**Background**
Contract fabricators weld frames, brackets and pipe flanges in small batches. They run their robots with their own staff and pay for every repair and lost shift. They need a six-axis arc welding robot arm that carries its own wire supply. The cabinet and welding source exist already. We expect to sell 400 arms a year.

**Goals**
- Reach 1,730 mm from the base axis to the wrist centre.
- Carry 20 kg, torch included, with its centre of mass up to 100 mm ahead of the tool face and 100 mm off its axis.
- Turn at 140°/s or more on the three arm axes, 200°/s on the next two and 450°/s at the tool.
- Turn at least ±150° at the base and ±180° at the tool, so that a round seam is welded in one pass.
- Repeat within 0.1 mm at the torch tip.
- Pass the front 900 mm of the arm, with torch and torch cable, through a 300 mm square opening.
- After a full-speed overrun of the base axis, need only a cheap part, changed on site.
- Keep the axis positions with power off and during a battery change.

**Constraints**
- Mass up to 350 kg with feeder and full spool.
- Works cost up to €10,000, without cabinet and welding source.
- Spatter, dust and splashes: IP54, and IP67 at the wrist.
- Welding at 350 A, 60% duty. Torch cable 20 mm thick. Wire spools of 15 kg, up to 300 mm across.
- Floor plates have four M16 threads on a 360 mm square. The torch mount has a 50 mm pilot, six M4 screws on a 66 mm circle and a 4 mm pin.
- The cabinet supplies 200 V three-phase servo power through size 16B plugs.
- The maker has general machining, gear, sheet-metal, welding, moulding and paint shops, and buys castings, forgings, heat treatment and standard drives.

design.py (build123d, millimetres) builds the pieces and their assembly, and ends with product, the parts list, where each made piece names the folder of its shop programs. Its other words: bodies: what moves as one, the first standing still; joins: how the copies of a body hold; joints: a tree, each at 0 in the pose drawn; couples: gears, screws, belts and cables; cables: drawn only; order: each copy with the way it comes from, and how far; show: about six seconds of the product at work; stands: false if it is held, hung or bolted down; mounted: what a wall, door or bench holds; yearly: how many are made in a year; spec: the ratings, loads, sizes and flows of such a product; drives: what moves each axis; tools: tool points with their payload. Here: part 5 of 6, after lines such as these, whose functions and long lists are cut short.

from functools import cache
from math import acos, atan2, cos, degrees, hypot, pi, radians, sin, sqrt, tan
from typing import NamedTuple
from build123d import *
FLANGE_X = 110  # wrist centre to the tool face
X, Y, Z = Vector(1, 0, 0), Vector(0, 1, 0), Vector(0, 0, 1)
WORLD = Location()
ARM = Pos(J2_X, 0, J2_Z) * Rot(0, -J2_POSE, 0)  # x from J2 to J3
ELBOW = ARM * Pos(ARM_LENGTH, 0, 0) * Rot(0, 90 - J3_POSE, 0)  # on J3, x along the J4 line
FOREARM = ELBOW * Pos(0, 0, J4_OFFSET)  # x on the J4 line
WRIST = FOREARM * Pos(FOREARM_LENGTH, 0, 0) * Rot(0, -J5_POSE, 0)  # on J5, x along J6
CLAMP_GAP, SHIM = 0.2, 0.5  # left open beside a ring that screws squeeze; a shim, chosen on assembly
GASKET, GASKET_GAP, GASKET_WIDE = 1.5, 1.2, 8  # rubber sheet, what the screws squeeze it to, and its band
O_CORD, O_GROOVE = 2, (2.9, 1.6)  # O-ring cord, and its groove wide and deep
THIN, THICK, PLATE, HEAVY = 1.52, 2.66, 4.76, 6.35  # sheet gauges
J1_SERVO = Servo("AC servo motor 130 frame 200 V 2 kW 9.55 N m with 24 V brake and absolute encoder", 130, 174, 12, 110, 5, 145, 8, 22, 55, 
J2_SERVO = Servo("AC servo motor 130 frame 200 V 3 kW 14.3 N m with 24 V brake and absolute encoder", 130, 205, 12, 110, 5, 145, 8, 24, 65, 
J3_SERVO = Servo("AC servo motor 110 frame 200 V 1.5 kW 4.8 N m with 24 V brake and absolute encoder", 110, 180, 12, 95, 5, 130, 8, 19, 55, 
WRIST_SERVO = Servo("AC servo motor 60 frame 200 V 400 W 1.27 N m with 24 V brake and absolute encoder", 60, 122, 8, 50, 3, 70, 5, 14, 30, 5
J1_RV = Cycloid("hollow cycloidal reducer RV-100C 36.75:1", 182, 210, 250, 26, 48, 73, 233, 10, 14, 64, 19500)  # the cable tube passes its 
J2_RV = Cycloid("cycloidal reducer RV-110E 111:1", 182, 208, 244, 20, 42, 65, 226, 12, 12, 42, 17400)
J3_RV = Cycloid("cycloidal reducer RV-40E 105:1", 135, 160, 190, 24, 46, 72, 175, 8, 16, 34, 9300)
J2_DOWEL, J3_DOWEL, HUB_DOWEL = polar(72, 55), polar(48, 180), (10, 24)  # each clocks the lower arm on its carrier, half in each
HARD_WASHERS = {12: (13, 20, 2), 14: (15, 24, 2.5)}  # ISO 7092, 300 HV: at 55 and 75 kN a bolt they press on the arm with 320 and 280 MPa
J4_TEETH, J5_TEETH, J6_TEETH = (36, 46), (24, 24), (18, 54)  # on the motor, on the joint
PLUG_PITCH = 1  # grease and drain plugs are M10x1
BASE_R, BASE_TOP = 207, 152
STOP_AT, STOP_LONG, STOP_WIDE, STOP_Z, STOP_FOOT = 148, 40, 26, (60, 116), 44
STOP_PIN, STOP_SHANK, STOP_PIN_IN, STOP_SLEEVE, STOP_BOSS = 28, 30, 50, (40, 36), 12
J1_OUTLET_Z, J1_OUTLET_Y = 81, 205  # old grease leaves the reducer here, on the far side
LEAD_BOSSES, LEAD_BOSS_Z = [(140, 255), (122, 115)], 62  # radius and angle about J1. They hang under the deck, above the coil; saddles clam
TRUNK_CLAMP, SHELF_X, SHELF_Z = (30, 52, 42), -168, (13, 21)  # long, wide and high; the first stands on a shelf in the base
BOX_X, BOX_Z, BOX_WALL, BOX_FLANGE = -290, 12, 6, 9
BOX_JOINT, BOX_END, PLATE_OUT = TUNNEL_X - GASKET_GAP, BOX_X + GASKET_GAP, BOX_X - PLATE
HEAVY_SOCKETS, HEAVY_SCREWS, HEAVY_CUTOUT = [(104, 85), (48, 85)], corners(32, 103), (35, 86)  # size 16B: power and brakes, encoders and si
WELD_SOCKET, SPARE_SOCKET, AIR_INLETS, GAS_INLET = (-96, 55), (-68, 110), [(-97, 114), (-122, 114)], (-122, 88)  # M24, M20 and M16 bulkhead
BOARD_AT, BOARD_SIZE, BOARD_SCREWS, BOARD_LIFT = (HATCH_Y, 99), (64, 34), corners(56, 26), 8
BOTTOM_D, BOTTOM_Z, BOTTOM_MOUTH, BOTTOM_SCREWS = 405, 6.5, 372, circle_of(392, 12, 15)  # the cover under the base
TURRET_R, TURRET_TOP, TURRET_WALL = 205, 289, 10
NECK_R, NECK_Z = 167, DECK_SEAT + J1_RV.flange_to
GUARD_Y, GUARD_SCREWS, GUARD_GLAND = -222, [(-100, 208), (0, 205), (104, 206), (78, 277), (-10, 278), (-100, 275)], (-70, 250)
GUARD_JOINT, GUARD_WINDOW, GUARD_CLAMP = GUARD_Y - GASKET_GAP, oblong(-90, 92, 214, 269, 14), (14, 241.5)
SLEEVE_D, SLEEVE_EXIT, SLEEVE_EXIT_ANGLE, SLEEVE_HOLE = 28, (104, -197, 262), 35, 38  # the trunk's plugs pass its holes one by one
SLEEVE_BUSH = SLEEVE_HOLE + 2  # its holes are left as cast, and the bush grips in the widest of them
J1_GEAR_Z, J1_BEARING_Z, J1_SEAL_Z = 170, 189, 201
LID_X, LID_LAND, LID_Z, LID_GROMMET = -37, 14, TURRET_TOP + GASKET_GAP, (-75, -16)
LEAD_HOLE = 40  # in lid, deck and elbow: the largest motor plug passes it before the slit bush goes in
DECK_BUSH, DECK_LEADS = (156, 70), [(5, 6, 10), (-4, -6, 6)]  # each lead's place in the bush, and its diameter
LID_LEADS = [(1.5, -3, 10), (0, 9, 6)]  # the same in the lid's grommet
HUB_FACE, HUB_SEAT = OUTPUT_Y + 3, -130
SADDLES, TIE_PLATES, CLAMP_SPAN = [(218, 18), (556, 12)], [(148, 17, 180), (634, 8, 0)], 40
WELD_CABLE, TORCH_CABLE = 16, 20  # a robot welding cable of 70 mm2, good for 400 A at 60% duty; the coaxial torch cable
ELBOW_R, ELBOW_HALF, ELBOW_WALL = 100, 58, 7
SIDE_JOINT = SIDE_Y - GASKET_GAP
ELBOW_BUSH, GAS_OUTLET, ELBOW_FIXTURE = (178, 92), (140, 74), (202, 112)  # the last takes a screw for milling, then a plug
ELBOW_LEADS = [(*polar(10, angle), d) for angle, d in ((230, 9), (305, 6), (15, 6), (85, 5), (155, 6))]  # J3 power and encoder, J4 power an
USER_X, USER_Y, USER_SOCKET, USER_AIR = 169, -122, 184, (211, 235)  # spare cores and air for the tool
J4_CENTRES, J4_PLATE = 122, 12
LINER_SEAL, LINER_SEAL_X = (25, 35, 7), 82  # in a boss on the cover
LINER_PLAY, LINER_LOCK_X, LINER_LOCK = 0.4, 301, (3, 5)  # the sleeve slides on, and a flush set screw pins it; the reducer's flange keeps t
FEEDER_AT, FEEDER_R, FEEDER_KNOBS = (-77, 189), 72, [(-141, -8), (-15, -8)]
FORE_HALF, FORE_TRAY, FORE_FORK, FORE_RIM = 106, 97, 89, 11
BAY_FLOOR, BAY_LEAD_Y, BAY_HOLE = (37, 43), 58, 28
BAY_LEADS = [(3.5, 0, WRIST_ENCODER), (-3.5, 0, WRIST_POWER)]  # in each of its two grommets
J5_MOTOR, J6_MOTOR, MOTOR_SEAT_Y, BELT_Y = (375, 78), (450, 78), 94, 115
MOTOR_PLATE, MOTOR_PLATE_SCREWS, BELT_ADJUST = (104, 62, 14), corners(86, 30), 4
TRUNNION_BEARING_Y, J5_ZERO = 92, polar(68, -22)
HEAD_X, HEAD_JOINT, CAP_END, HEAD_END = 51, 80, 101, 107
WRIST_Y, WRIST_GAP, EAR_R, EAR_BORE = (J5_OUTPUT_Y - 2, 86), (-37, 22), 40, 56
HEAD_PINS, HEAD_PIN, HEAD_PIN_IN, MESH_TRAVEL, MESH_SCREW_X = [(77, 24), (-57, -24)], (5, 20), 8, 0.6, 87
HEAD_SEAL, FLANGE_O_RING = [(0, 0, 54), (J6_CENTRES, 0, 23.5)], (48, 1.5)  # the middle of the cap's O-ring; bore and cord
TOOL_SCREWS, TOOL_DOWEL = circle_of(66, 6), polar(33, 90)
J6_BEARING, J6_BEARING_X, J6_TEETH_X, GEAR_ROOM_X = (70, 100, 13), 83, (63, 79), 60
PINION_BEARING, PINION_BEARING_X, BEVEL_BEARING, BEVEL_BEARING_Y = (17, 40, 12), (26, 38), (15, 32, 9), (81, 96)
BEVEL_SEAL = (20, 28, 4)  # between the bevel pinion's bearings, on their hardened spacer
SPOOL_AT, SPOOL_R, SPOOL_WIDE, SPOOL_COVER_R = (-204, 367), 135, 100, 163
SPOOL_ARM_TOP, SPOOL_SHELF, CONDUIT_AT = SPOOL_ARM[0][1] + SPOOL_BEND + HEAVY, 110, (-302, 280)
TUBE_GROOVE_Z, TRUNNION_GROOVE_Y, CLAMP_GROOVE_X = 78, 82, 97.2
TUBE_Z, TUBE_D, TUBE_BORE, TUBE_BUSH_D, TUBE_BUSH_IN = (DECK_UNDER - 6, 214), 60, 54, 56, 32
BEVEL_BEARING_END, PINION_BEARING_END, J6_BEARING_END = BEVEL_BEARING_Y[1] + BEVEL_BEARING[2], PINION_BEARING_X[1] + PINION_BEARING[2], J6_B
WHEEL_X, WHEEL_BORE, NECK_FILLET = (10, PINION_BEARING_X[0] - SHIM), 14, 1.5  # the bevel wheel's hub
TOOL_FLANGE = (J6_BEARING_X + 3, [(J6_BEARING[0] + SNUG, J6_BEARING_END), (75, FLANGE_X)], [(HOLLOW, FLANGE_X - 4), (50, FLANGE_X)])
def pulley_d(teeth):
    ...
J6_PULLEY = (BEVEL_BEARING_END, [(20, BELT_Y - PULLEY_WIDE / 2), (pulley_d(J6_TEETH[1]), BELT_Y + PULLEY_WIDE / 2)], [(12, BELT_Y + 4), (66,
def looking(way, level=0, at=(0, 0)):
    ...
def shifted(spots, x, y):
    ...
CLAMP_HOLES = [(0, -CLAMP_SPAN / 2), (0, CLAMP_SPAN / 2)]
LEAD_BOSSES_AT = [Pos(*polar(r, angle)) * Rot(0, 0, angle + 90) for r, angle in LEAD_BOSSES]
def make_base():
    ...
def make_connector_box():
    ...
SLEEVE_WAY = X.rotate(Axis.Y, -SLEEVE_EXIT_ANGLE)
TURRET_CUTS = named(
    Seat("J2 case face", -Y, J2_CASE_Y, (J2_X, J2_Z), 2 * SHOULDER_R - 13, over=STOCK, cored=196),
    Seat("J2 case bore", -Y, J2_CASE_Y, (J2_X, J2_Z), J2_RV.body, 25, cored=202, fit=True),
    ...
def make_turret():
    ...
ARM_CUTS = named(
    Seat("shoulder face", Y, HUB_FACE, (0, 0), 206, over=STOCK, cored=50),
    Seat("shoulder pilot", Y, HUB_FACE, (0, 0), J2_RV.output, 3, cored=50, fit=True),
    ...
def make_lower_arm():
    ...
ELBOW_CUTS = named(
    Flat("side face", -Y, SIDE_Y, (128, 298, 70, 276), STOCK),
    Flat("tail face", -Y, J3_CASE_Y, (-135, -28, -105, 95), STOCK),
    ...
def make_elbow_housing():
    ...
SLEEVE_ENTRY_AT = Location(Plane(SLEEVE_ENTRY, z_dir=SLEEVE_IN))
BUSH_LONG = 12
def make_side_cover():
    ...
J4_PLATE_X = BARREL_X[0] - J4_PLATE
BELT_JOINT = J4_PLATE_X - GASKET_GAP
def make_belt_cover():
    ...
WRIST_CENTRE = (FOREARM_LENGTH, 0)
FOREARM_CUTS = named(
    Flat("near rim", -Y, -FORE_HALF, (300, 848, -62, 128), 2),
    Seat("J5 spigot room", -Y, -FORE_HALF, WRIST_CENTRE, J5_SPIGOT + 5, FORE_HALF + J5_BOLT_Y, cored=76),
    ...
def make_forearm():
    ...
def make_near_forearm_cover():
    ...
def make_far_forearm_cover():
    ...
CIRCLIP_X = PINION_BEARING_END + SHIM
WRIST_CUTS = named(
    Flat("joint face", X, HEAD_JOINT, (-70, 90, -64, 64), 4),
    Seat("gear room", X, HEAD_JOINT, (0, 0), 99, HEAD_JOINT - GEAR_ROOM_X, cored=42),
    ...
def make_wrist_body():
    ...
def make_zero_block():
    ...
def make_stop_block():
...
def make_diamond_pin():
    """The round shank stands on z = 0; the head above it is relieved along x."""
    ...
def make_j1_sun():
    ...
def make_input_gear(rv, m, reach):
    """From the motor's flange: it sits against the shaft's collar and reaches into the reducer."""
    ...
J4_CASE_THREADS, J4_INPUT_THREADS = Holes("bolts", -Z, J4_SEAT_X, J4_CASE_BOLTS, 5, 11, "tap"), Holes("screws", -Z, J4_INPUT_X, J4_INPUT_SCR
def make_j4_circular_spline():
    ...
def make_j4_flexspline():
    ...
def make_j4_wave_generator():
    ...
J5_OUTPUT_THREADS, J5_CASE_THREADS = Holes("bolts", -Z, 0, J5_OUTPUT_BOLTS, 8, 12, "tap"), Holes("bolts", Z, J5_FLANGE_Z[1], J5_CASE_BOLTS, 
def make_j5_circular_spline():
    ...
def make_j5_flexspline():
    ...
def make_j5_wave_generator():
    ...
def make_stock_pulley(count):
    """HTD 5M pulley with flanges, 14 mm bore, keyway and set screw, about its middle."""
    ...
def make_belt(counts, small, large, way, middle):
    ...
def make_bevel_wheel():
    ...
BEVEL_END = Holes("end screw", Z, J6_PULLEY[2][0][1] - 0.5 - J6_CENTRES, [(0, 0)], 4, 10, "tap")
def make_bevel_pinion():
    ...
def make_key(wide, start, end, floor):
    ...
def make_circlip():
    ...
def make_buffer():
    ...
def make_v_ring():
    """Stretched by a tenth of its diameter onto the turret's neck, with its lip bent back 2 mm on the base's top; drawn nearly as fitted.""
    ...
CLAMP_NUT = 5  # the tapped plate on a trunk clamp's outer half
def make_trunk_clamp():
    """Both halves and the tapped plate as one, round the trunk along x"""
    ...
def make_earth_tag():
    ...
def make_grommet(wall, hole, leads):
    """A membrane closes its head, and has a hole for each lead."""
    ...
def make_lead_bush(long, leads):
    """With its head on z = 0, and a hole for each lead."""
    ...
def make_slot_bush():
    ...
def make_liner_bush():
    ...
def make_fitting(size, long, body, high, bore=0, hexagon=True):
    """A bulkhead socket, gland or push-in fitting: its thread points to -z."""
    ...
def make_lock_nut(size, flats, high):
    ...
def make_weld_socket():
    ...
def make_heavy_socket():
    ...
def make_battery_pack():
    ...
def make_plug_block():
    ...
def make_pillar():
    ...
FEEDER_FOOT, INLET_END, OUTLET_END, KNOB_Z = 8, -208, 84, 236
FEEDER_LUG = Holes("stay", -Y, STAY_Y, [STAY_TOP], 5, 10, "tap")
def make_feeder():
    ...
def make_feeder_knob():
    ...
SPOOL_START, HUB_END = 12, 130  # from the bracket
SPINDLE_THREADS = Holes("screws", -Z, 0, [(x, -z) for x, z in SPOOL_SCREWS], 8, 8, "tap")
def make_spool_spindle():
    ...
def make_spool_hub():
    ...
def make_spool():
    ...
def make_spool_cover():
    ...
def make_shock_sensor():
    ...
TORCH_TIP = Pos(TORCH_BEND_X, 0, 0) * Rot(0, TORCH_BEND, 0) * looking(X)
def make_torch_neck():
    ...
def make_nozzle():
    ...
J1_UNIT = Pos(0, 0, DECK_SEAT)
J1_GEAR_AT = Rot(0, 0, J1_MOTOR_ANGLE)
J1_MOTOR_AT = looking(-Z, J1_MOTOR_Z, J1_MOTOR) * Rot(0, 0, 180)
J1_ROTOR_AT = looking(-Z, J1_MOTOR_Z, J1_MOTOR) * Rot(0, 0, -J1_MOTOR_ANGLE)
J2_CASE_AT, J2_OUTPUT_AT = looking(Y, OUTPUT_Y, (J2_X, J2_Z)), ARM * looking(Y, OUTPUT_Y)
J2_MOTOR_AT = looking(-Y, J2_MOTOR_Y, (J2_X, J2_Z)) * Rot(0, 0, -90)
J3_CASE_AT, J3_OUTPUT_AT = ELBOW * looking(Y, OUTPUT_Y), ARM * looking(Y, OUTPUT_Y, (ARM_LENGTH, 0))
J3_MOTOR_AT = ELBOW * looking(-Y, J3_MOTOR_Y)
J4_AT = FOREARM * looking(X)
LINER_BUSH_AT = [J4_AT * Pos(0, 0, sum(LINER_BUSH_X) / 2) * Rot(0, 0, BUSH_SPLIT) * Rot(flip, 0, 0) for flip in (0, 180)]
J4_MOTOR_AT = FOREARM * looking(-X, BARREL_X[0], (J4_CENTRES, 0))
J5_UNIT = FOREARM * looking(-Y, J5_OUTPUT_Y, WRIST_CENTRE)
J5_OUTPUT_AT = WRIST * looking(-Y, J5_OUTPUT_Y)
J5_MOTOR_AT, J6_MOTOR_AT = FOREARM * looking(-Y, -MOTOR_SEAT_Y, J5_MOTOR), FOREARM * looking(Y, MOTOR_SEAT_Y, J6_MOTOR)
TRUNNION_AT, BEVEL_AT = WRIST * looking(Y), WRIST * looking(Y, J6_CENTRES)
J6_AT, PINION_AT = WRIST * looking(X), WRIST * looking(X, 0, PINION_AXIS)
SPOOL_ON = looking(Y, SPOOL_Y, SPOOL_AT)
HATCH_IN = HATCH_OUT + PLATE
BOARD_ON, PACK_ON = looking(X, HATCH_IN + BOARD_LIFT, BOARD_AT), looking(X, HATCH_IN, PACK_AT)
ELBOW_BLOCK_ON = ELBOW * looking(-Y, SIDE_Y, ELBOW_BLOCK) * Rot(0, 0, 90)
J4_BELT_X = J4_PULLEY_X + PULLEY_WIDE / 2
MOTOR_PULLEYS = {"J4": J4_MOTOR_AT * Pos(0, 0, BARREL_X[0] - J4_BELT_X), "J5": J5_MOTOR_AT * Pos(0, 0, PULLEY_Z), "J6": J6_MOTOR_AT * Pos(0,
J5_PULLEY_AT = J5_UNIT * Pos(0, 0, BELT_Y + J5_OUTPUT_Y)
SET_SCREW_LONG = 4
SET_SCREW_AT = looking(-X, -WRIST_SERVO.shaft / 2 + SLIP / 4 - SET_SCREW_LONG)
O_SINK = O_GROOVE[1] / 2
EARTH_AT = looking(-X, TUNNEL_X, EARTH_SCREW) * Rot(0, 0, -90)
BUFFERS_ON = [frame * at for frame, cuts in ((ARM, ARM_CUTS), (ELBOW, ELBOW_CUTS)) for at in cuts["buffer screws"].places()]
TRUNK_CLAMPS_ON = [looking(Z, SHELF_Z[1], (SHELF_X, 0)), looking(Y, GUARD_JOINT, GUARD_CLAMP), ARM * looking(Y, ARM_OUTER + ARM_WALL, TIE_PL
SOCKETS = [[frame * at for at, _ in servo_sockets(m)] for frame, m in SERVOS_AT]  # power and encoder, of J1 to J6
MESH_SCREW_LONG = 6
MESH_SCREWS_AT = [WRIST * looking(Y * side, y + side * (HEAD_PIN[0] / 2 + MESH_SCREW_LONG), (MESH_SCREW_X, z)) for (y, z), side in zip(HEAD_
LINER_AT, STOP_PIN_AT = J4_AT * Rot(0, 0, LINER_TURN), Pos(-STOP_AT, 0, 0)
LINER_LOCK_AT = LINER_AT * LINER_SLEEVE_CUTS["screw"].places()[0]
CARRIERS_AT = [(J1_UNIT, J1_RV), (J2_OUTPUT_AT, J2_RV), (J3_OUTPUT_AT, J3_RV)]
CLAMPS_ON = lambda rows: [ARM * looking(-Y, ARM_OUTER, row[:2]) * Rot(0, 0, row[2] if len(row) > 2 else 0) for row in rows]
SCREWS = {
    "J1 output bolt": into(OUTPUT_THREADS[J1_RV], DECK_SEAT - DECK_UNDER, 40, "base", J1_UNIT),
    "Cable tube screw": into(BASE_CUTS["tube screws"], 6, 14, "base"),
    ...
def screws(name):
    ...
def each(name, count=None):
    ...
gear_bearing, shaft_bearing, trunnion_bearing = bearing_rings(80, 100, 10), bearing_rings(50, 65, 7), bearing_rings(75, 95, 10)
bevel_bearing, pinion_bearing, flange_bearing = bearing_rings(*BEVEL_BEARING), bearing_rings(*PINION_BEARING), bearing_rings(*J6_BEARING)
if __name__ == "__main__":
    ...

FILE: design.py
    motor_plate, saddle, tie_plate = make_motor_plate(), make_cable_saddle(), make_tie_plate()
    grease_plug, air_fitting = make_plug(10, 8, 14, 3), make_fitting(16, 12, 19, 14, 8)
    case_o_ring = lambda rv: Pos(0, 0, rv.flange_to + CASE_GROOVE + O_GROOVE[0] / 2) * make_o_ring(rv.body - 2 * O_CORD)
    forearm_gasket = make_forearm_gasket()
    wrist_motors = (J4_MOTOR_AT, J5_MOTOR_AT, J6_MOTOR_AT)
    assembly = Compound(children=[
        WORLD * make_base(),  # Base-1
        WORLD * make_base_cover(),  # Base cover-1
        Pos(0, 0, BOTTOM_Z - GASKET_GAP / 2) * make_base_gasket(),  # Base gasket-1
        WORLD * make_stop_block(),  # Stop block-1
        WORLD * make_zero_block(),  # Zero block-1
        looking(Y, J1_OUTLET_Y, (0, J1_OUTLET_Z)) * make_plug(16, 10),  # Outlet plug-1
        *[at * make_trunk_clamp() for at in TRUNK_CLAMPS_ON],  # Trunk clamp
        WORLD * make_cable_tube(),  # Cable tube-1
        *[looking(way, z) * make_tube_bush() for way, z in zip((-Z, Z), TUBE_Z)],  # Tube bush
        Pos(0, 0, TUBE_GROOVE_Z + O_GROOVE[0] / 2) * make_o_ring(64),  # Tube O ring-1
        looking(X, BOX_JOINT + GASKET_GAP / 2) * make_box_gasket(),  # Box gasket-1
        WORLD * make_connector_box(),  # Connector box-1
        EARTH_AT * make_earth_tag(),  # Earth tag-1
        EARTH_AT * Pos(0, 0, WASHER) * make_ring(6.1, 11, SPRING_WASHER),  # Earth washer-1
        looking(X, BOX_X + GASKET_GAP / 2) * make_plate_gasket(),  # Plate gasket-1
        WORLD * make_connector_plate(),  # Connector plate-1
        *[looking(-X, PLATE_OUT, at) * make_heavy_socket() for at in HEAVY_SOCKETS],  # Heavy socket
        looking(-X, PLATE_OUT, WELD_SOCKET) * make_weld_socket(),  # Welding socket-1
        looking(X, BOX_X, WELD_SOCKET) * make_lock_nut(24, 30, 5),  # Welding socket nut-1
        looking(-X, PLATE_OUT, SPARE_SOCKET) * make_fitting(20, 14, 24, 16, 0, False),  # Spare socket-1
        ELBOW * looking(-X, USER_X, (USER_Y, USER_SOCKET)) * make_fitting(20, 14, 24, 16, 0, False),  # Spare socket-2
        looking(X, BOX_X, SPARE_SOCKET) * make_lock_nut(20, 24, 4),  # Spare socket nut-1
        *[looking(-X, PLATE_OUT, at) * air_fitting for at in AIR_INLETS],  # Air fitting
        *[ELBOW * looking(-X, USER_X, (USER_Y, z)) * air_fitting for z in USER_AIR],  # Air fitting
        *[at * air_fitting for at in (looking(-X, PLATE_OUT, GAS_INLET), ELBOW * looking(Y, ELBOW_HALF, GAS_OUTLET))],  # Gas fitting
        *[looking(X, BOX_X, at) * make_lock_nut(16, 19, 5) for at in AIR_INLETS + [GAS_INLET]],  # Fitting nut
        looking(X, PLATE_OUT - GASKET_GAP / 2) * make_hatch_gasket(),  # Hatch gasket-1
        WORLD * make_battery_hatch(),  # Battery hatch-1
        *[looking(X, HATCH_IN, at) * make_pillar() for at in shifted(BOARD_SCREWS, *BOARD_AT)],  # Board pillar
        BOARD_ON * make_battery_board(),  # Battery board-1
        PACK_ON * make_battery_pack(),  # Battery pack-1
        J1_UNIT * make_cycloid_carrier(J1_RV),  # J1 reducer carrier-1
        J1_UNIT * make_cycloid_case(J1_RV, 0),  # J1 reducer case-1
        J1_UNIT * J1_GEAR_AT * make_j1_sun(),  # J1 reducer input-1
        J1_UNIT * Pos(0, 0, O_SINK) * make_o_ring(OUTPUT_O_RINGS[J1_RV]),  # J1 output O ring-1
        J1_UNIT * case_o_ring(J1_RV),  # J1 case O ring-1
        *[at * Pos(*GREASE_WAYS[rv], O_SINK) * make_o_ring(PORT_O_RING) for at, rv in CARRIERS_AT],  # Port O ring
        *[at * Pos(0, 0, O_SINK) * make_o_ring(HUB_O_RING) for at, _ in CARRIERS_AT[1:]],  # Hub O ring
        *[at * Location(Plane((*OUTPUT_DOWELS[rv], -HUB_DOWEL[1] / 2), (*OUTPUT_DOWELS[rv], 0), Z)) * make_diamond_pin() for at, rv in CARRIERS_AT[1:]],  # Hub dowel
        J1_GEAR_AT * make_centre_gear(),  # Centre gear-1
        Pos(0, 0, J1_BEARING_Z) * gear_bearing[0],  # Centre bearing inner-1
        Pos(0, 0, J1_BEARING_Z) * gear_bearing[1],  # Centre bearing outer-1
        looking(-Z, J1_SEAL_Z + 8) * make_lip_seal(TUBE_D, 80, 8),  # Cable tube seal-1
        WORLD * make_turret(),  # Turret-1
        Pos(0, 0, BASE_TOP) * make_v_ring(),  # Neck seal-1
        STOP_PIN_AT * make_stop_pin(),  # Stop pin-1
        Pos(-STOP_AT, 0, NECK_Z - STOP_SLEEVE[1] - 1) * make_ring(0.96 * STOP_PIN, *STOP_SLEEVE, 1),  # Stop sleeve-1
        J1_MOTOR_AT * make_servo_stator(J1_SERVO),  # J1 stator-1
        J1_ROTOR_AT * make_servo_rotor(J1_SERVO),  # J1 rotor-1
        J1_MOTOR_AT * make_servo_brake(J1_SERVO),  # J1 brake-1
        J1_MOTOR_AT * make_servo_encoder(J1_SERVO),  # J1 encoder-1
        J1_ROTOR_AT * make_j1_pinion(),  # J1 pinion-1
        J1_ROTOR_AT * Pos(0, 0, 55.5) * make_ring(9, 28, 3),  # J1 pinion washer-1
        *[at * Pos(0, 0, -O_SINK) * make_o_ring(servo_o_ring(J1_SERVO)) for at in (J1_MOTOR_AT, J2_MOTOR_AT)],  # Motor O ring
        WORLD * make_turret_lid(),  # Turret lid-1
        Pos(0, 0, TURRET_TOP + GASKET_GAP / 2) * make_lid_gasket(),  # Lid gasket-1
        looking(Z, LID_Z + THICK, LID_GROMMET) * make_grommet(THICK, LEAD_HOLE, LID_LEADS),  # Lid grommet-1
        looking(Z, TURRET_TOP, DECK_BUSH) * make_lead_bush(BUSH_LONG, DECK_LEADS),  # Deck bush-1
        ELBOW * looking(Y, ELBOW_HALF, ELBOW_BUSH) * make_lead_bush(ELBOW_WALL, [(x, -z, d) for x, z, d in ELBOW_LEADS]),  # Elbow bush-1
        *[at * make_ring(SLEEVE_D, SLEEVE_BUSH, BUSH_LONG) for at in (Location(Plane(Vector(SLEEVE_EXIT) - SLEEVE_WAY * BUSH_LONG / 2, z_dir=SLEEVE_WAY)), ELBOW * SLEEVE_ENTRY_AT)],  # Trunk bush
        WORLD * make_guard(),  # Guard-1
        looking(-Y, GUARD_Y - GASKET_GAP / 2) * make_guard_gasket(),  # Guard gasket-1
        looking(-Y, GUARD_JOINT - THICK, GUARD_GLAND) * make_fitting(24, 10, 29, 22, WELD_CABLE),  # Cable gland-1
        looking(Y, GUARD_JOINT, GUARD_GLAND) * make_lock_nut(24, 30, 5),  # Cable gland nut-1
        J2_CASE_AT * make_cycloid_case(J2_RV, 15),  # J2 reducer case-1
        J2_OUTPUT_AT * make_cycloid_carrier(J2_RV),  # J2 reducer carrier-1
        J2_MOTOR_AT * make_input_gear(J2_RV, J2_SERVO, 82),  # J2 reducer input-1
        J2_OUTPUT_AT * Pos(0, 0, O_SINK) * make_o_ring(OUTPUT_O_RINGS[J2_RV]),  # J2 output O ring-1
        J2_CASE_AT * case_o_ring(J2_RV),  # J2 case O ring-1
        *[at * Pos(0, 0, -HARD_WASHERS[12][2]) * make_ring(*HARD_WASHERS[12]) for at in SCREWS["J2 output bolt"].places],  # J2 bolt washer
        J2_MOTOR_AT * make_servo_stator(J2_SERVO),  # J2 stator-1
        J2_MOTOR_AT * make_servo_rotor(J2_SERVO),  # J2 rotor-1
        J2_MOTOR_AT * make_servo_brake(J2_SERVO),  # J2 brake-1
        J2_MOTOR_AT * make_servo_encoder(J2_SERVO),  # J2 encoder-1
        *[at * grease_plug for at in TURRET_CUTS["J1 grease holes"].places() + TURRET_CUTS["J2 grease holes"].places()],  # Grease plug
        *[ARM * looking(-Y, HUB_SEAT, at) * grease_plug for at in ARM_CUTS["grease ports"].spots],  # Grease plug
        *[ELBOW * at * grease_plug for at in ELBOW_CUTS["grease holes"].places()],  # Grease plug
        *[ARM * at * make_plug(10, 10) for at in ARM_CUTS["drains"].places()],  # Drain plug
        TURRET_CUTS["plug"].places()[0] * grease_plug,  # Blanking plug-1
        *[power * make_motor_plug(*LARGE_PLUG) for power, _ in SOCKETS[:2]],  # Large power plug
        SOCKETS[2][0] * make_motor_plug(*POWER_PLUG),  # Power plug-1
        *[encoder * make_motor_plug(*ENCODER_PLUG) for _, encoder in SOCKETS[:3]],  # Encoder plug
        *[at * make_motor_plug(*WRIST_PLUG) for pair in SOCKETS[3:] for at in pair],  # Wrist plug
        *[at * make_buffer() for at in BUFFERS_ON],  # Buffer
        ARM * make_lower_arm(),  # Lower arm-1
        *[at * saddle for at in CLAMPS_ON(SADDLES) + [place * looking(-Z, LEAD_BOSS_Z) for place in LEAD_BOSSES_AT]],  # Cable saddle
        *[at * tie_plate for at in CLAMPS_ON(TIE_PLATES)],  # Tie plate
        J3_CASE_AT * make_cycloid_case(J3_RV, 0),  # J3 reducer case-1
        J3_OUTPUT_AT * make_cycloid_carrier(J3_RV),  # J3 reducer carrier-1
        J3_MOTOR_AT * make_input_gear(J3_RV, J3_SERVO, 76),  # J3 reducer input-1
        J3_OUTPUT_AT * Pos(0, 0, O_SINK) * make_o_ring(OUTPUT_O_RINGS[J3_RV]),  # J3 output O ring-1
        J3_CASE_AT * case_o_ring(J3_RV),  # J3 case O ring-1
        *[at * Pos(0, 0, -HARD_WASHERS[14][2]) * make_ring(*HARD_WASHERS[14]) for at in SCREWS["J3 output bolt"].places],  # J3 bolt washer
        J3_MOTOR_AT * make_servo_stator(J3_SERVO),  # J3 stator-1
        J3_MOTOR_AT * make_servo_rotor(J3_SERVO),  # J3 rotor-1
        J3_MOTOR_AT * make_servo_brake(J3_SERVO),  # J3 brake-1
        J3_MOTOR_AT * make_servo_encoder(J3_SERVO),  # J3 encoder-1
        J3_MOTOR_AT * Pos(0, 0, -O_SINK) * make_o_ring(servo_o_ring(J3_SERVO)),  # J3 motor O ring-1
        ELBOW * make_elbow_housing(),  # Elbow housing-1

        ELBOW_BLOCK_ON * make_plug_block(),  # Plug block-1
        ELBOW * looking(-Y, SIDE_JOINT + GASKET_GAP / 2) * make_side_gasket(),  # Side gasket-1
        ELBOW * make_side_cover(),  # Side cover-1
        FOREARM * make_j4_plate(),  # J4 plate-1
        FOREARM * make_pulley_guard(),  # Pulley guard-1
        J4_AT * make_slot_bush(),  # Lead bush-1
        *[at * Pos(0, 0, -WASHER) * make_ring(5.3, 10, WASHER) for at in SCREWS["J4 motor screw"].places],  # J4 motor washer
        *[J4_MOTOR_AT * Pos(*at, -WRIST_SERVO.flange - NUT) * make_lock_nut(5, 8, NUT) for at in MOTOR_SCREWS],  # J4 motor nut
        FOREARM * looking(X, BELT_JOINT + GASKET_GAP / 2) * make_belt_gasket(),  # Belt gasket-1
        FOREARM * make_belt_cover(),  # Belt cover-1
        J4_AT * Pos(0, 0, LINER_SEAL_X) * make_lip_seal(*LINER_SEAL),  # Liner seal-1
        J4_AT * make_j4_circular_spline(),  # J4 circular spline-1
        J4_AT * make_j4_flexspline(),  # J4 flexspline-1
        J4_AT * make_j4_wave_generator(),  # J4 wave generator-1
        J4_AT * make_j4_shaft(),  # J4 shaft-1
        LINER_AT * make_j4_liner(),  # J4 liner-1
        LINER_AT * make_liner_sleeve(),  # Liner sleeve-1
        LINER_LOCK_AT * make_plug(*LINER_LOCK),  # Sleeve screw-1
        LINER_BUSH_AT[0] * make_liner_bush(),  # Liner bush-1
        LINER_BUSH_AT[1] * make_liner_bush(),  # Liner bush-2
        J4_AT * Pos(0, 0, J4_PLATE_X + 2) * shaft_bearing[0],  # J4 bearing inner-1
        J4_AT * Pos(0, 0, J4_PLATE_X + 2) * shaft_bearing[1],  # J4 bearing outer-1
        J4_AT * make_j4_pulley(),  # J4 pulley-1
        FOREARM * make_belt(J4_TEETH, (J4_CENTRES, 0), (0, 0), X, J4_BELT_X),  # J4 belt-1
        *[at * make_servo_stator(WRIST_SERVO) for at in wrist_motors],  # Wrist stator
        *[at * make_servo_rotor(WRIST_SERVO) for at in wrist_motors],  # Wrist rotor
        *[at * make_servo_brake(WRIST_SERVO) for at in wrist_motors],  # Wrist brake
        *[at * make_servo_encoder(WRIST_SERVO) for at in wrist_motors],  # Wrist encoder
        MOTOR_PULLEYS["J4"] * make_stock_pulley(J4_TEETH[0]),  # J4 motor pulley-1
        *[at * make_stock_pulley(J5_TEETH[0]) for at in (MOTOR_PULLEYS["J5"], J5_PULLEY_AT)],  # J5 pulley
        MOTOR_PULLEYS["J6"] * make_stock_pulley(J6_TEETH[0]),  # J6 motor pulley-1
        *[at * SET_SCREW_AT * make_plug(4, SET_SCREW_LONG) for at in (*MOTOR_PULLEYS.values(), J5_PULLEY_AT)],  # Pulley set screw
        FOREARM * make_forearm(),  # Forearm-1
        *[FOREARM * looking(-Z, BAY_FLOOR[0], (x, y)) * make_grommet(BAY_FLOOR[1] - BAY_FLOOR[0], BAY_HOLE, BAY_LEADS) for x, y in ((J5_MOTOR[0], BAY_LEAD_Y), (J6_MOTOR[0], -BAY_LEAD_Y))],  # Bay grommet
        *[FOREARM * looking(-Y, side * (FORE_HALF + GASKET_GAP / 2)) * forearm_gasket for side in (-1, 1)],  # Forearm gasket
        FOREARM * make_near_forearm_cover(),  # Near forearm cover-1
        FOREARM * make_far_forearm_cover(),  # Far forearm cover-1
        *[at * motor_plate for at in (J5_MOTOR_AT, J6_MOTOR_AT)],  # Motor plate
        *[at * Pos(*hole, HEAVY) * make_ring(5.3, 10, WASHER) for at in (J5_MOTOR_AT, J6_MOTOR_AT) for hole in MOTOR_PLATE_SCREWS],  # Plate washer
        FOREARM * make_belt(J5_TEETH, J5_MOTOR, WRIST_CENTRE, Y, -BELT_Y),  # J5 belt-1
        FOREARM * make_belt(J6_TEETH, J6_MOTOR, WRIST_CENTRE, Y, BELT_Y),  # J6 belt-1
        J5_UNIT * make_j5_circular_spline(),  # J5 circular spline-1
        J5_OUTPUT_AT * make_j5_flexspline(),  # J5 flexspline-1
        J5_UNIT * make_j5_wave_generator(),  # J5 wave generator-1
        WRIST * make_wrist_body(),  # Wrist body-1
        WRIST * make_wrist_cap(),  # Wrist cap-1
        J6_AT * Pos(0, 0, HEAD_JOINT + O_SINK) * make_cap_o_ring(),  # Cap O ring-1
        *[WRIST * looking(X, HEAD_JOINT - HEAD_PIN_IN, at) * make_ring(0, *HEAD_PIN, 0.4) for at in HEAD_PINS],  # Cap pin
        *[at * make_plug(4, MESH_SCREW_LONG) for at in MESH_SCREWS_AT],  # Mesh screw
        *[FOREARM * at * make_plug(8, 8) for side in ("near", "far") for at in FOREARM_CUTS[side + " fixture holes"].places()],  # Fixture plug
        ELBOW * looking(Y, ELBOW_HALF, ELBOW_FIXTURE) * make_plug(8, 8),  # Fixture plug-5
        *[WRIST * WRIST_CUTS[port].places()[0] * make_plug(10, 10) for port in ("grease inlet", "grease outlet")],  # Wrist grease plug
        TRUNNION_AT * Pos(0, 0, WRIST_GAP[1]) * make_ring(0, EAR_BORE, 7, 0.5),  # Sealing cap-1
        TRUNNION_AT * make_trunnion(),  # Trunnion-1
        TRUNNION_AT * Pos(0, 0, TRUNNION_GROOVE_Y + O_GROOVE[0] / 2) * make_o_ring(EAR_BORE - 2 * O_CORD),  # Trunnion O ring-1
        TRUNNION_AT * Pos(0, 0, TRUNNION_BEARING_Y) * trunnion_bearing[0],  # Trunnion bearing inner-1
        TRUNNION_AT * Pos(0, 0, TRUNNION_BEARING_Y) * trunnion_bearing[1],  # Trunnion bearing outer-1
        BEVEL_AT * make_bevel_pinion(),  # Bevel pinion-1
        TRUNNION_AT * Pos(0, 0, BEVEL_BEARING_Y[0] - SHIM) * make_ring(15, 21, SHIM),  # Bevel shim-1
        *[TRUNNION_AT * Pos(0, 0, y) * bevel_bearing[0] for y in BEVEL_BEARING_Y],  # Bevel bearing inner
        *[TRUNNION_AT * Pos(0, 0, y) * bevel_bearing[1] for y in BEVEL_BEARING_Y],  # Bevel bearing outer
        TRUNNION_AT * Pos(0, 0, BEVEL_BEARING_Y[0] + BEVEL_BEARING[2]) * make_ring(15.02, BEVEL_SEAL[0], BEVEL_BEARING_Y[1] - BEVEL_BEARING_Y[0] - BEVEL_BEARING[2]),  # Bevel spacer-1
        TRUNNION_AT * looking(-Z, BEVEL_BEARING_Y[1] - 1) * make_lip_seal(*BEVEL_SEAL),  # Bevel seal-1
        TRUNNION_AT * make_j6_pulley(),  # J6 pulley-1
        TRUNNION_AT * Pos(0, 0, J6_PULLEY[2][0][1]) * make_ring(4.3, 18, 1.5),  # End washer-1
        PINION_AT * Pos(0, 0, WHEEL_X[0] - 2) * make_ring(5.3, 20, 2),  # Wheel washer-1
        PINION_AT * make_bevel_wheel(),  # Bevel wheel-1
        PINION_AT * Pos(0, 0, WHEEL_X[1]) * make_ring(17.1, 22, SHIM),  # Wheel shim-1
        PINION_AT * make_key(*PINION_KEY),  # Bevel wheel key-1
        BEVEL_AT * make_key(*PULLEY_KEY),  # J6 pulley key-1
        PINION_AT * make_pinion_shaft(),  # Pinion shaft-1
        *[PINION_AT * Pos(0, 0, x) * pinion_bearing[0] for x in PINION_BEARING_X],  # Pinion bearing inner
        *[PINION_AT * Pos(0, 0, x) * pinion_bearing[1] for x in PINION_BEARING_X],  # Pinion bearing outer
        PINION_AT * Pos(0, 0, PINION_BEARING_END) * make_ring(32, 39.8, SHIM),  # Circlip shim-1
        PINION_AT * Pos(0, 0, CIRCLIP_X) * Rot(0, 0, 90) * make_circlip(),  # Circlip-1
        J6_AT * Pos(0, 0, GEAR_ROOM_X - 5) * make_lip_seal(50, 58, 4),  # Sleeve seal-1
        J6_AT * make_j6_gear(),  # J6 gear-1
        J6_AT * Pos(0, 0, J6_BEARING_X) * flange_bearing[0],  # Flange bearing inner-1
        J6_AT * Pos(0, 0, J6_BEARING_X) * flange_bearing[1],  # Flange bearing outer-1
        J6_AT * make_bearing_clamp(),  # Bearing clamp-1
        J6_AT * Pos(0, 0, CLAMP_GROOVE_X + O_GROOVE[0] / 2) * make_o_ring(J6_BEARING[1] - 2 * O_CORD),  # Clamp O ring-1
        WRIST * looking(-X, HEAD_END) * make_lip_seal(75, 90, 8),  # Flange seal-1
        J6_AT * make_tool_flange(),  # Tool flange-1
        J6_AT * Pos(0, 0, TOOL_FLANGE[0] - CLAMP_GAP + 0.4 * FLANGE_O_RING[1]) * make_o_ring(*FLANGE_O_RING),  # Flange O ring-1
        J6_AT * Pos(*TOOL_DOWEL, FLANGE_X - 6) * make_ring(0, 4, 10, 0.4),  # Tool pin-1
        J6_AT * make_shock_sensor(),  # Shock sensor-1
        WRIST * make_torch_neck(),  # Torch neck-1
        WRIST * TORCH_TIP * make_nozzle(),  # Nozzle-1
        ELBOW * make_feeder_bracket(),  # Feeder bracket-1
        ELBOW * make_cable_stay(),  # Cable stay-1
        ELBOW * make_feeder(),  # Wire feeder-1
        *[ELBOW * Pos(*at, KNOB_Z) * make_feeder_knob() for at in FEEDER_KNOBS],  # Feeder knob
        WORLD * make_spool_bracket(),  # Spool bracket-1
        SPOOL_ON * make_spool_spindle(),  # Spool spindle-1
        SPOOL_ON * make_spool_hub(),  # Spool hub-1
        SPOOL_ON * make_spool(),  # Wire spool-1
        SPOOL_ON * Pos(0, 0, SPOOL_START + SPOOL_WIDE) * make_lock_nut(50, 66, 12),  # Spool nut-1
        SPOOL_ON * make_spool_cover(),  # Spool cover-1
        SPOOL_ON * Pos(0, 0, HUB_END + 3) * make_lock_nut(12, 30, 10),  # Cover nut-1
        looking(Z, SPOOL_ARM_TOP, CONDUIT_AT) * make_fitting(16, 14, 26, 14, 3),  # Conduit coupling-1
        looking(-Z, SPOOL_ARM_TOP - HEAVY, CONDUIT_AT) * make_lock_nut(16, 24, 6),  # Coupling nut-1
        *screws("J1 output bolt"),  # J1 output bolt
        *screws("Cable tube screw"),  # Cable tube screw
        *screws("Base cover screw"),  # Base cover screw
        *screws("Stop block screw"),  # Stop block screw
        *screws("Zero block screw"),  # Zero block screw
        *screws("Shelf screw"),  # Shelf screw
        *screws("Saddle screw"),  # Saddle screw
        *screws("Box screw"),  # Box screw
        *screws("Earth screw"),  # Earth screw
        *screws("Plate screw"),  # Plate screw
        *screws("Socket screw"),  # Socket screw
        *screws("Hatch screw"),  # Hatch screw
        *screws("Board screw"),  # Board screw
        *screws("Pack screw"),  # Pack screw
        *screws("J1 case bolt"),  # J1 case bolt
        *screws("Stop pin screw"),  # Stop pin screw
        *screws("Centre gear screw"),  # Centre gear screw
        *screws("J1 pinion screw"),  # J1 pinion screw
        *screws("J1 motor bolt"),  # J1 motor bolt
        *screws("Lid screw"),  # Lid screw
        *screws("Guard screw"),  # Guard screw
        *screws("Guard clamp screw"),  # Guard clamp screw
        *screws("J2 case bolt"),  # J2 case bolt
        *screws("J2 gear screw"),  # J2 gear screw
        *screws("J2 motor bolt"),  # J2 motor bolt
        *screws("Spool bracket bolt"),  # Spool bracket bolt
        *screws("Spindle screw"),  # Spindle screw
        *screws("J2 output bolt"),  # J2 output bolt
        *screws("J3 output bolt"),  # J3 output bolt
        *screws("Clamp screw"),  # Clamp screw
        *screws("Tie screw"),  # Tie screw
        *screws("Arm clamp screw"),  # Arm clamp screw
        *screws("J2 buffer screw"),  # J2 buffer screw
        *screws("J3 buffer screw"),  # J3 buffer screw
        *screws("J3 case bolt"),  # J3 case bolt
        *screws("J3 gear screw"),  # J3 gear screw
        *screws("J3 motor bolt"),  # J3 motor bolt
        *screws("J4 case bolt"),  # J4 case bolt
        *screws("J4 plate screw"),  # J4 plate screw
        *screws("J4 motor screw"),  # J4 motor screw
        *screws("Pulley guard screw"),  # Pulley guard screw
        *screws("Belt cover screw"),  # Belt cover screw
        *screws("Elbow block screw"),  # Elbow block screw
        *screws("Side cover screw"),  # Side cover screw
        *screws("Feeder bracket screw"),  # Feeder bracket screw
        *screws("Feeder bolt"),  # Feeder bolt
        *screws("Stay screw"),  # Stay screw
        *screws("Stay top screw"),  # Stay top screw
        *screws("J4 shaft screw"),  # J4 shaft screw
        *screws("J4 pulley screw"),  # J4 pulley screw
        *screws("J4 output bolt"),  # J4 output bolt
        *screws("Liner screw"),  # Liner screw
        *screws("J5 case bolt"),  # J5 case bolt
        *screws("J5 motor screw"),  # J5 motor screw
        *screws("J6 motor screw"),  # J6 motor screw
        *screws("J5 plate screw"),  # J5 plate screw
        *screws("J6 plate screw"),  # J6 plate screw
        *screws("Near cover screw"),  # Near cover screw
        *screws("Far cover screw"),  # Far cover screw
        *screws("J5 output bolt"),  # J5 output bolt
        *screws("Trunnion screw"),  # Trunnion screw
        *screws("Wrist cap screw"),  # Wrist cap screw
        *screws("Bearing clamp screw"),  # Bearing clamp screw
        *screws("Bevel wheel screw"),  # Bevel wheel screw
        *screws("J6 pulley screw"),  # J6 pulley screw
        *screws("J6 gear screw"),  # J6 gear screw
        *screws("Torch screw"),  # Torch screw
    ])


# ================================================================ the product
BLUE, BLACK, STEEL, ZINC = "#1668e0 paint", "black paint", "blackened steel", "zinc steel"
IRON, DUCTILE, ALLOY, BAR, GEAR_STEEL, SHEET = "cast iron", "ductile iron", "aluminium A356", "aluminium 6061-T6", "case-hardening steel 16MnCr5", "mild steel S235"
MADE = {
    "Base": (IRON, BLUE), "Stop block": ("steel C45", STEEL), "Cable tube": ("steel C45", STEEL), "Connector box": (ALLOY, BLUE), "Connector plate": (SHEET, "#b9a74e paint"),
    "Battery board": ("FR4", "green plastic"), "Centre gear": (GEAR_STEEL, "steel"), "J1 pinion": (GEAR_STEEL, "steel"), "Turret": (DUCTILE, BLUE), "Turret lid": (SHEET, BLUE), "Guard": (SHEET, BLACK),
    "Lower arm": (DUCTILE, BLUE), "Cable saddle": ("steel DC01", ZINC), "Tie plate": ("steel DC01", ZINC), "Elbow housing": (ALLOY, BLUE), "Side cover": (ALLOY, BLUE), "J4 plate": (BAR, BLUE),
    "Belt cover": (ALLOY, BLUE), "J4 shaft": ("steel C45", STEEL), "J4 liner": ("acetal (POM)", "white plastic"), "J4 pulley": (BAR, "aluminium"), "Forearm": (ALLOY, BLUE),
    "Near forearm cover": (ALLOY, BLUE), "Far forearm cover": (ALLOY, BLUE), "Motor plate": (SHEET, ZINC), "Wrist body": (ALLOY, BLUE), "Wrist cap": (BAR, BLUE), "Trunnion": ("steel C45", STEEL),
    "J6 pulley": (BAR, "aluminium"), "Pinion shaft": (GEAR_STEEL, "steel"), "J6 gear": (GEAR_STEEL, "steel"), "Tool flange": ("alloy steel 42CrMo4", STEEL),
    "Feeder bracket": (SHEET, BLACK), "Cable stay": (SHEET, ZINC), "Spool bracket": ("structural steel S355", BLACK), "Base cover": ("steel DC01", ZINC),
    "Zero block": ("steel C45", BLUE), "Stop pin": ("structural steel S355", STEEL), "Pulley guard": (BAR, "aluminium"), "Bearing clamp": ("steel C45", BLUE),
    **{f"{name} gasket": ("rubber NBR", "black rubber") for name in ("Box", "Plate", "Side", "Belt", "Forearm", "Base", "Lid", "Guard", "Hatch")},
    "Battery hatch": (SHEET, "#b9a74e paint"), "Tube bush": ("acetal (POM)", "white plastic"), "Liner sleeve": ("stainless steel 304", "steel"),
}


def bought(name, grams=None, finish="steel", material="steel", threads=(), **more):
    return {"bought": name, "finish": finish, "material": material, **({"grams": grams} if grams else {}), **({"threads": list(threads)} if threads else {}), **more}


def thread(male, d, pitch, start, end):
    return [{"male": male, "d": d, "pitch": pitch, "from": [0, 0, start], "to": [0, 0, end]}]


def servo(prefix, m):
    small = m is WRIST_SERVO
    sockets = [{"male": False, "d": plug[0], "pitch": 1, "from": list(at.position), "to": list((at * Pos(0, 0, -PLUG_THREAD - 1)).position)} for at, plug in servo_sockets(m)]
    return {f"{prefix} stator": bought(m.name, round(0.6 * m.grams), BLACK, threads=sockets * (not small)), f"{prefix} rotor": bought(m.name, round(0.22 * m.grams), threads=servo_end_thread(m).threads() * (not small)),
            f"{prefix} brake": bought(m.name, round(0.14 * m.grams), BLACK), f"{prefix} encoder": bought(m.name, round(0.04 * m.grams), BLACK, threads=sockets * small)}


def motor_plug(name, plug, grams):
    return bought(name, grams, BLACK, "aluminium", thread(True, plug[0], 1, 0, -PLUG_THREAD))


def cycloid(prefix, rv, finish, threads=()):
    return {f"{prefix} reducer case": bought(rv.name, round(0.35 * rv.grams), finish), f"{prefix} reducer carrier": bought(rv.name, round(0.61 * rv.grams), threads=OUTPUT_THREADS[rv].threads()),
            f"{prefix} reducer input": bought(rv.name, round(0.04 * rv.grams), threads=threads)}


def bearing(prefix, name):
    return {f"{prefix} bearing {ring}": bought(name) for ring in ("inner", "outer")}


def rubber(name, grams=None, **more):
    return bought(name, grams, "black rubber", "rubber NBR", **more)


def stock_pulley(count):
    return bought(f"timing pulley HTD 5M {count} teeth, bore 14 with keyway", None, "aluminium", "aluminium", [{"male": False, "d": 4, "pitch": 0.7, "from": [-pulley_d(count) / 2, 0, 0], "to": [-7, 0, 0]}])


J4_UNIT_NAME, J5_UNIT_NAME = "hollow strain wave reducer SHG-32-50-2UH", "strain wave reducer CSG-25-80 unit with input shaft"
TORCH, FEEDER, DRAG_HUB = "air-cooled MIG robot torch 350 A at 60% duty, with insulating shock sensor", "four-roll wire feeder 24 V 80 W with gas valve and insulated wire path", "spool hub with drag brake"
# A motor is one bought unit in four pieces and a reducer one in three, without windings, teeth, rollers or their own seals
# Shaft seals, the sealing cap and bearings are drawn at their fitted sizes, bearings as two plain rings
BOUGHT = {
    **servo("J1", J1_SERVO), **servo("J2", J2_SERVO), **servo("J3", J3_SERVO), **servo("Wrist", WRIST_SERVO),
    **cycloid("J1", J1_RV, "steel", J1_SUN_THREADS.threads()), **cycloid("J2", J2_RV, BLUE), **cycloid("J3", J3_RV, BLUE),
    "J4 circular spline": bought(J4_UNIT_NAME, 1300, threads=J4_CASE_THREADS.threads()), "J4 flexspline": bought(J4_UNIT_NAME, 1000), "J4 wave generator": bought(J4_UNIT_NAME, 850, threads=J4_INPUT_THREADS.threads()),
    "J5 circular spline": bought(J5_UNIT_NAME, 900, threads=J5_CASE_THREADS.threads()), "J5 flexspline": bought(J5_UNIT_NAME, 620, threads=J5_OUTPUT_THREADS.threads()), "J5 wave generator": bought(J5_UNIT_NAME, 280),
    **bearing("Centre", "ball bearing 6816 80x100x10"), **bearing("J4", "ball bearing 6810-2RS 50x65x7"), **bearing("Trunnion", "ball bearing 6815-2RS 75x95x10"),
    **bearing("Bevel", "angular contact ball bearing 7002 AC-2RS 15x32x9, for pairing"), **bearing("Pinion", "angular contact ball bearing 7203 BE 17x40x12, for pairing with light preload"),
    **bearing("Flange", "crossed roller bearing RB7013 70x100x13"), "Bevel spacer": bought("hardened and plunge-ground inner ring 15x20x6, chosen for preload"),
    "Bevel shim": bought("shim ring 15x21x0.5"), "Wheel shim": bought("shim ring 17x22x0.5"), "Circlip shim": bought("shim ring 32x40x0.5"),
    "Bevel wheel": bought("hardened and lapped bevel gear module 1.5, 32 teeth, bore 14 with keyway"), "Bevel pinion": bought("hardened and lapped bevel pinion shaft module 1.5, 16 teeth, with keyseat", threads=BEVEL_END.threads()),
    "Bevel wheel key": bought("parallel key DIN 6885 A 5x5x12"), "J6 pulley key": bought("parallel key DIN 6885 A 4x4x12"), "Circlip": bought("circlip DIN 472 40x1.75", material="spring steel", flexible=True),
    "J4 motor pulley": stock_pulley(J4_TEETH[0]), "J5 pulley": stock_pulley(J5_TEETH[0]), "J6 motor pulley": stock_pulley(J6_TEETH[0]), "Pulley set screw": {"bought": f"ISO4026 M4x{SET_SCREW_LONG}"},
    "J4 belt": rubber("timing belt HTD 450-5M-10", 18), "J5 belt": rubber("timing belt HTD 955-5M-10", 36), "J6 belt": rubber("timing belt HTD 870-5M-10", 33),
    "J1 pinion washer": bought("washer ISO 7094 8, 9x28x3"), "End washer": bought("end washer 4.3x18x1.5"), "Wheel washer": bought("end washer 5.3x20x2"), "Plate washer": {"bought": "ISO7089 M5"},
    "J4 motor washer": {"bought": "ISO7089 M5"}, "J4 motor nut": {"bought": "ISO4032 M5"}, "Tool pin": {"bought": "ISO2338 4x10"}, "Cap pin": {"bought": "ISO2338 5x20"}, "Hub dowel": bought("hardened diamond locating pin 10 x 24, straight, press-fit shank"), "Mesh screw": {"bought": f"ISO4026 M4x{MESH_SCREW_LONG}"},
    "Fixture plug": {"bought": "ISO4026 M8x8"}, "Sleeve screw": {"bought": "ISO4026 M3x5"}, "Bevel seal": rubber("shaft seal 20x28x4"), "Liner seal": rubber("shaft seal 25x35x7"),
    "Cable tube seal": rubber(f"shaft seal {TUBE_D}x80x8"), "Sleeve seal": rubber("shaft seal 50x58x4"), "Flange seal": rubber("shaft seal 75x90x8"), "Sealing cap": rubber("end cap seal 56x7"), "Neck seal": rubber("V-ring VL 325 for a shaft of 310 to 335"),
    **{f"J{k + 1} output O ring": {"bought": f"ORING {bore}x{O_CORD}"} for k, bore in enumerate(OUTPUT_O_RINGS.values())},
    "Motor O ring": {"bought": f"ORING {servo_o_ring(J1_SERVO)}x{O_CORD}"}, "J3 motor O ring": {"bought": f"ORING {servo_o_ring(J3_SERVO)}x{O_CORD}"},
    **{f"J{k + 1} case O ring": {"bought": f"ORING {rv.body - 2 * O_CORD}x{O_CORD}"} for k, rv in enumerate((J1_RV, J2_RV, J3_RV))},
    "Tube O ring": {"bought": "ORING 64x2"}, "Trunnion O ring": {"bought": "ORING 52x2"}, "Clamp O ring": {"bought": "ORING 96x2"}, "Flange O ring": {"bought": "ORING 48x1.5"}, "Cap O ring": rubber("O ring of 2 mm cord, 371 mm round"),
    "Port O ring": {"bought": f"ORING {PORT_O_RING}x{O_CORD}"}, "Hub O ring": {"bought": f"ORING {HUB_O_RING}x{O_CORD}"},
    "J2 bolt washer": bought("hardened washer ISO 7092 12, 300 HV, 13x20x2", finish=STEEL), "J3 bolt washer": bought("hardened washer ISO 7092 14, 300 HV, 15x24x2.5", finish=STEEL),
    **{name: bought("screw plug DIN 908 M10x1 with captive seal", finish=STEEL, threads=thread(True, 10, PLUG_PITCH, 0, -8)) for name in ("Grease plug", "Blanking plug")},
    **{name: bought("taper plug DIN 906 M10x1", finish=finish, threads=thread(True, 10, PLUG_PITCH, 0, -10)) for name, finish in (("Drain plug", BLUE), ("Wrist grease plug", STEEL))},
    "Outlet plug": bought("taper plug DIN 906 M16x1.5", finish=BLUE, threads=thread(True, 16, 1.5, 0, -10)),
    "Stop sleeve": bought("polyurethane buffer sleeve 40x36, 92 Shore A, for a 28 mm pin", 28, "black plastic", "TPU"), "Buffer": bought("polyurethane buffer 26x22, 92 Shore A, for an M6 screw", 12, "#0f3fb0 plastic", "TPU"),
    # Grommets and bushes are slit, so that they go on after the plugs have passed, and they grip what they hold; the slits are not drawn
    "Lid grommet": rubber("slit membrane grommet 40 for 2.5 mm sheet, pierced for two leads"), "Bay grommet": rubber("slit membrane grommet 28 for a 6 mm wall, pierced for two leads"),
    "Deck bush": rubber("slit cable entry bush 40x12, for two leads"), "Elbow bush": rubber("slit cable entry bush 40x7, for five leads"),
    "Trunk bush": rubber("slit strain-relief bush 28x40x12"), "Lead bush": rubber("slit cable entry bush 22x40x12, for four leads"), "Liner bush": rubber("half of a split sealing bush 25x38x10, slit for two leads of 4 to 4.5"),
    "Trunk clamp": bought("two-part hose clamp 28 mm with tapped plate, screws 40 apart", 60, "black plastic", "PA6",
                          [{"male": False, "d": 5, "pitch": 0.8, "from": [*at, TRUNK_CLAMP[2] - CLAMP_NUT], "to": [*at, TRUNK_CLAMP[2]]} for at in CLAMP_HOLES]),
    "Large power plug": motor_plug("round servo plug, 6 poles, 630 V 46 A, IP67", LARGE_PLUG, 190),
    "Power plug": motor_plug("round servo plug, 6 poles, 630 V 30 A, IP67", POWER_PLUG, 110), "Encoder plug": motor_plug("round encoder plug, 9 poles, screened, IP67", ENCODER_PLUG, 50),
    "Wrist plug": motor_plug("round plug M15, 6 poles, screened, 630 V 14 A, IP67", WRIST_PLUG, 18),
    "Earth tag": bought("angled ring terminal M6 for 4 mm2, with serrated face", 3, "brass", "brass"), "Earth washer": bought("spring washer DIN 7980 6", finish=ZINC, material="spring steel"),
    "Cable gland": bought("cable gland M24x1.5", 25, "black plastic", "PA6", thread(True, 24, 1.5, 0, -10)), "Cable gland nut": bought("lock nut M24x1.5", 5, "black plastic", "PA6", thread(False, 24, 1.5, 0, 5)),
    "Heavy socket": bought("heavy-duty panel socket size 16B with locking levers and plug-in inserts, 500 V 40 A", 260, "#c4c8c4 paint", "aluminium"),
    "Welding socket": bought("welding current panel socket 50-70, 400 A", 150, "#d8b820 plastic", "brass", thread(True, 24, 1.5, 0, -26)), "Welding socket nut": bought("lock nut M24x1.5", 5, "black plastic", "PA6", thread(False, 24, 1.5, 0, 5)),
    "Spare socket": bought("round panel socket M20 with a plug-in insert, 16 pins", 35, "black plastic", "brass", thread(True, 20, 1.5, 0, -14)), "Spare socket nut": bought("lock nut M20x1.5", 8, material="brass", threads=thread(False, 20, 1.5, 0, 4)),
    **{name: bought("bulkhead push-in fitting 8 mm, M16x1.5", 28, "chrome", "brass", thread(True, 16, 1.5, 0, -12)) for name in ("Air fitting", "Gas fitting")},
    "Fitting nut": bought("lock nut M16x1.5", 5, material="brass", threads=thread(False, 16, 1.5, 0, 5)),
    "Board pillar": bought("spacer pillar M3x8, male and female", 2, "brass", "brass", thread(True, 3, 0.5, 0, -4) + thread(False, 3, 0.5, BOARD_LIFT, 2)),
    "Battery pack": bought("encoder battery pack 3.6 V, 3 primary lithium cells ER14505 in a holder, with fuse", 90, "black plastic", "ABS"),
    "Plug block": bought("plug holder with ten keyed plugs, each under 20 across, power contacts 400 V 26 A, and three 8 mm tube unions", 140, "grey plastic", "PA6"),
    "Shock sensor": bought(TORCH, 1100, "black plastic", "aluminium"), "Torch neck": bought(TORCH, 300, "#d0d0d0 paint", "brass"), "Nozzle": bought(TORCH, 110, "copper", "copper"),
    "Wire feeder": bought(FEEDER, 3900, "#c6c6c6 paint", "aluminium", FEEDER_LUG.threads() + [{"male": True, "d": 6, "pitch": 1, "from": [*at, KNOB_Z + 10], "to": [*at, KNOB_Z - 4]} for at in FEEDER_KNOBS]),
    "Feeder knob": bought("pressure knob M6", 20, "black plastic", "PA6", thread(False, 6, 1, 0, 12)),
    "Spool spindle": bought(DRAG_HUB, 700, STEEL, threads=SPINDLE_THREADS.threads() + thread(True, 12, 1.75, HUB_END, HUB_END + 14)), "Spool hub": bought(DRAG_HUB, 200, "black plastic", "PA6", thread(True, 50, 3, HUB_END - 4, 108)),
    "Spool nut": bought("spool nut M50x3", 30, "black plastic", "PA6", thread(False, 50, 3, 0, 12)), "Cover nut": bought("hand nut M12", 15, "black plastic", "PA6", thread(False, 12, 1.75, 0, 10)),
    "Wire spool": bought("spool D270 with 15 kg of 1.2 mm welding wire", 15700, "#54463f plastic", "PS"), "Spool cover": bought("spool cover 326", 600, "#b8b6b4 plastic", "PC"),
    "Conduit coupling": bought("insulating wire conduit bulkhead coupling M16x1.5", 20, "light grey plastic", "PA6", thread(True, 16, 1.5, 0, -14)), "Coupling nut": bought("lock nut M16x1.5", 3, "black plastic", "PA6", thread(False, 16, 1.5, 0, 6)),
    **{name: {"bought": f"{s.standard} M{s.size}x{s.long}", "finish": BLUE if name in ("J2 case bolt", "J3 case bolt", "J3 buffer screw") else ZINC if name.startswith(("Feeder", "Clamp", "Tie", "Stay", "Earth")) else STEEL} for name, s in SCREWS.items()},
}

ONE = lambda *names: [name if name[-1].isdigit() and "-" in name else name + "-1" for name in names]
motor = lambda prefix, k=1: [f"{prefix} {part}-{k}" for part in ("stator", "brake", "encoder")]
BODIES = {
    "base": ONE("Base", "J1 reducer carrier"),

    "turret": ONE("Turret", "J1 reducer case", "J1 case O ring", "J2 case O ring", "Stop pin", "Stop sleeve", "Neck seal", "Blanking plug", "Trunk bush", "Trunk clamp-2", "Centre bearing outer", "Cable tube seal",
                  "Turret lid", "Lid gasket", "Lid grommet", "Guard", "Guard gasket", "Cable gland", "Cable gland nut", "J2 reducer case", "Spool bracket", "Spool spindle", "Spool cover", "Cover nut",
                  "Conduit coupling", "Coupling nut", "Deck bush") + motor("J1") + motor("J2") + each("Motor O ring", 2) + each("Grease plug", 4) + each("Large power plug", 2) + each("Encoder plug", 2),
    "J1 gear": ONE("J1 reducer input", "Centre gear", "Centre bearing inner"),
    "J1 rotor": ONE("J1 rotor", "J1 pinion", "J1 pinion washer"),
    "J2 rotor": ONE("J2 rotor", "J2 reducer input"),
    "spool": ONE("Spool hub", "Wire spool", "Spool nut"),
    "lower arm": ONE("Lower arm", "J2 reducer carrier", "J2 output O ring", "J3 reducer carrier", "J3 output O ring", "Grease plug-5", "Grease plug-6") + each("Drain plug", 2) + each("Cable saddle", 2) + each("Tie plate", 2)
                 + each("J2 bolt washer", 12) + each("J3 bolt washer", 6) + each("Hub O ring", 2) + each("Hub dowel", 2) + each("Buffer", 2) + ONE("Port O ring-2", "Port O ring-3", "Trunk clamp-3", "Trunk clamp-4"),
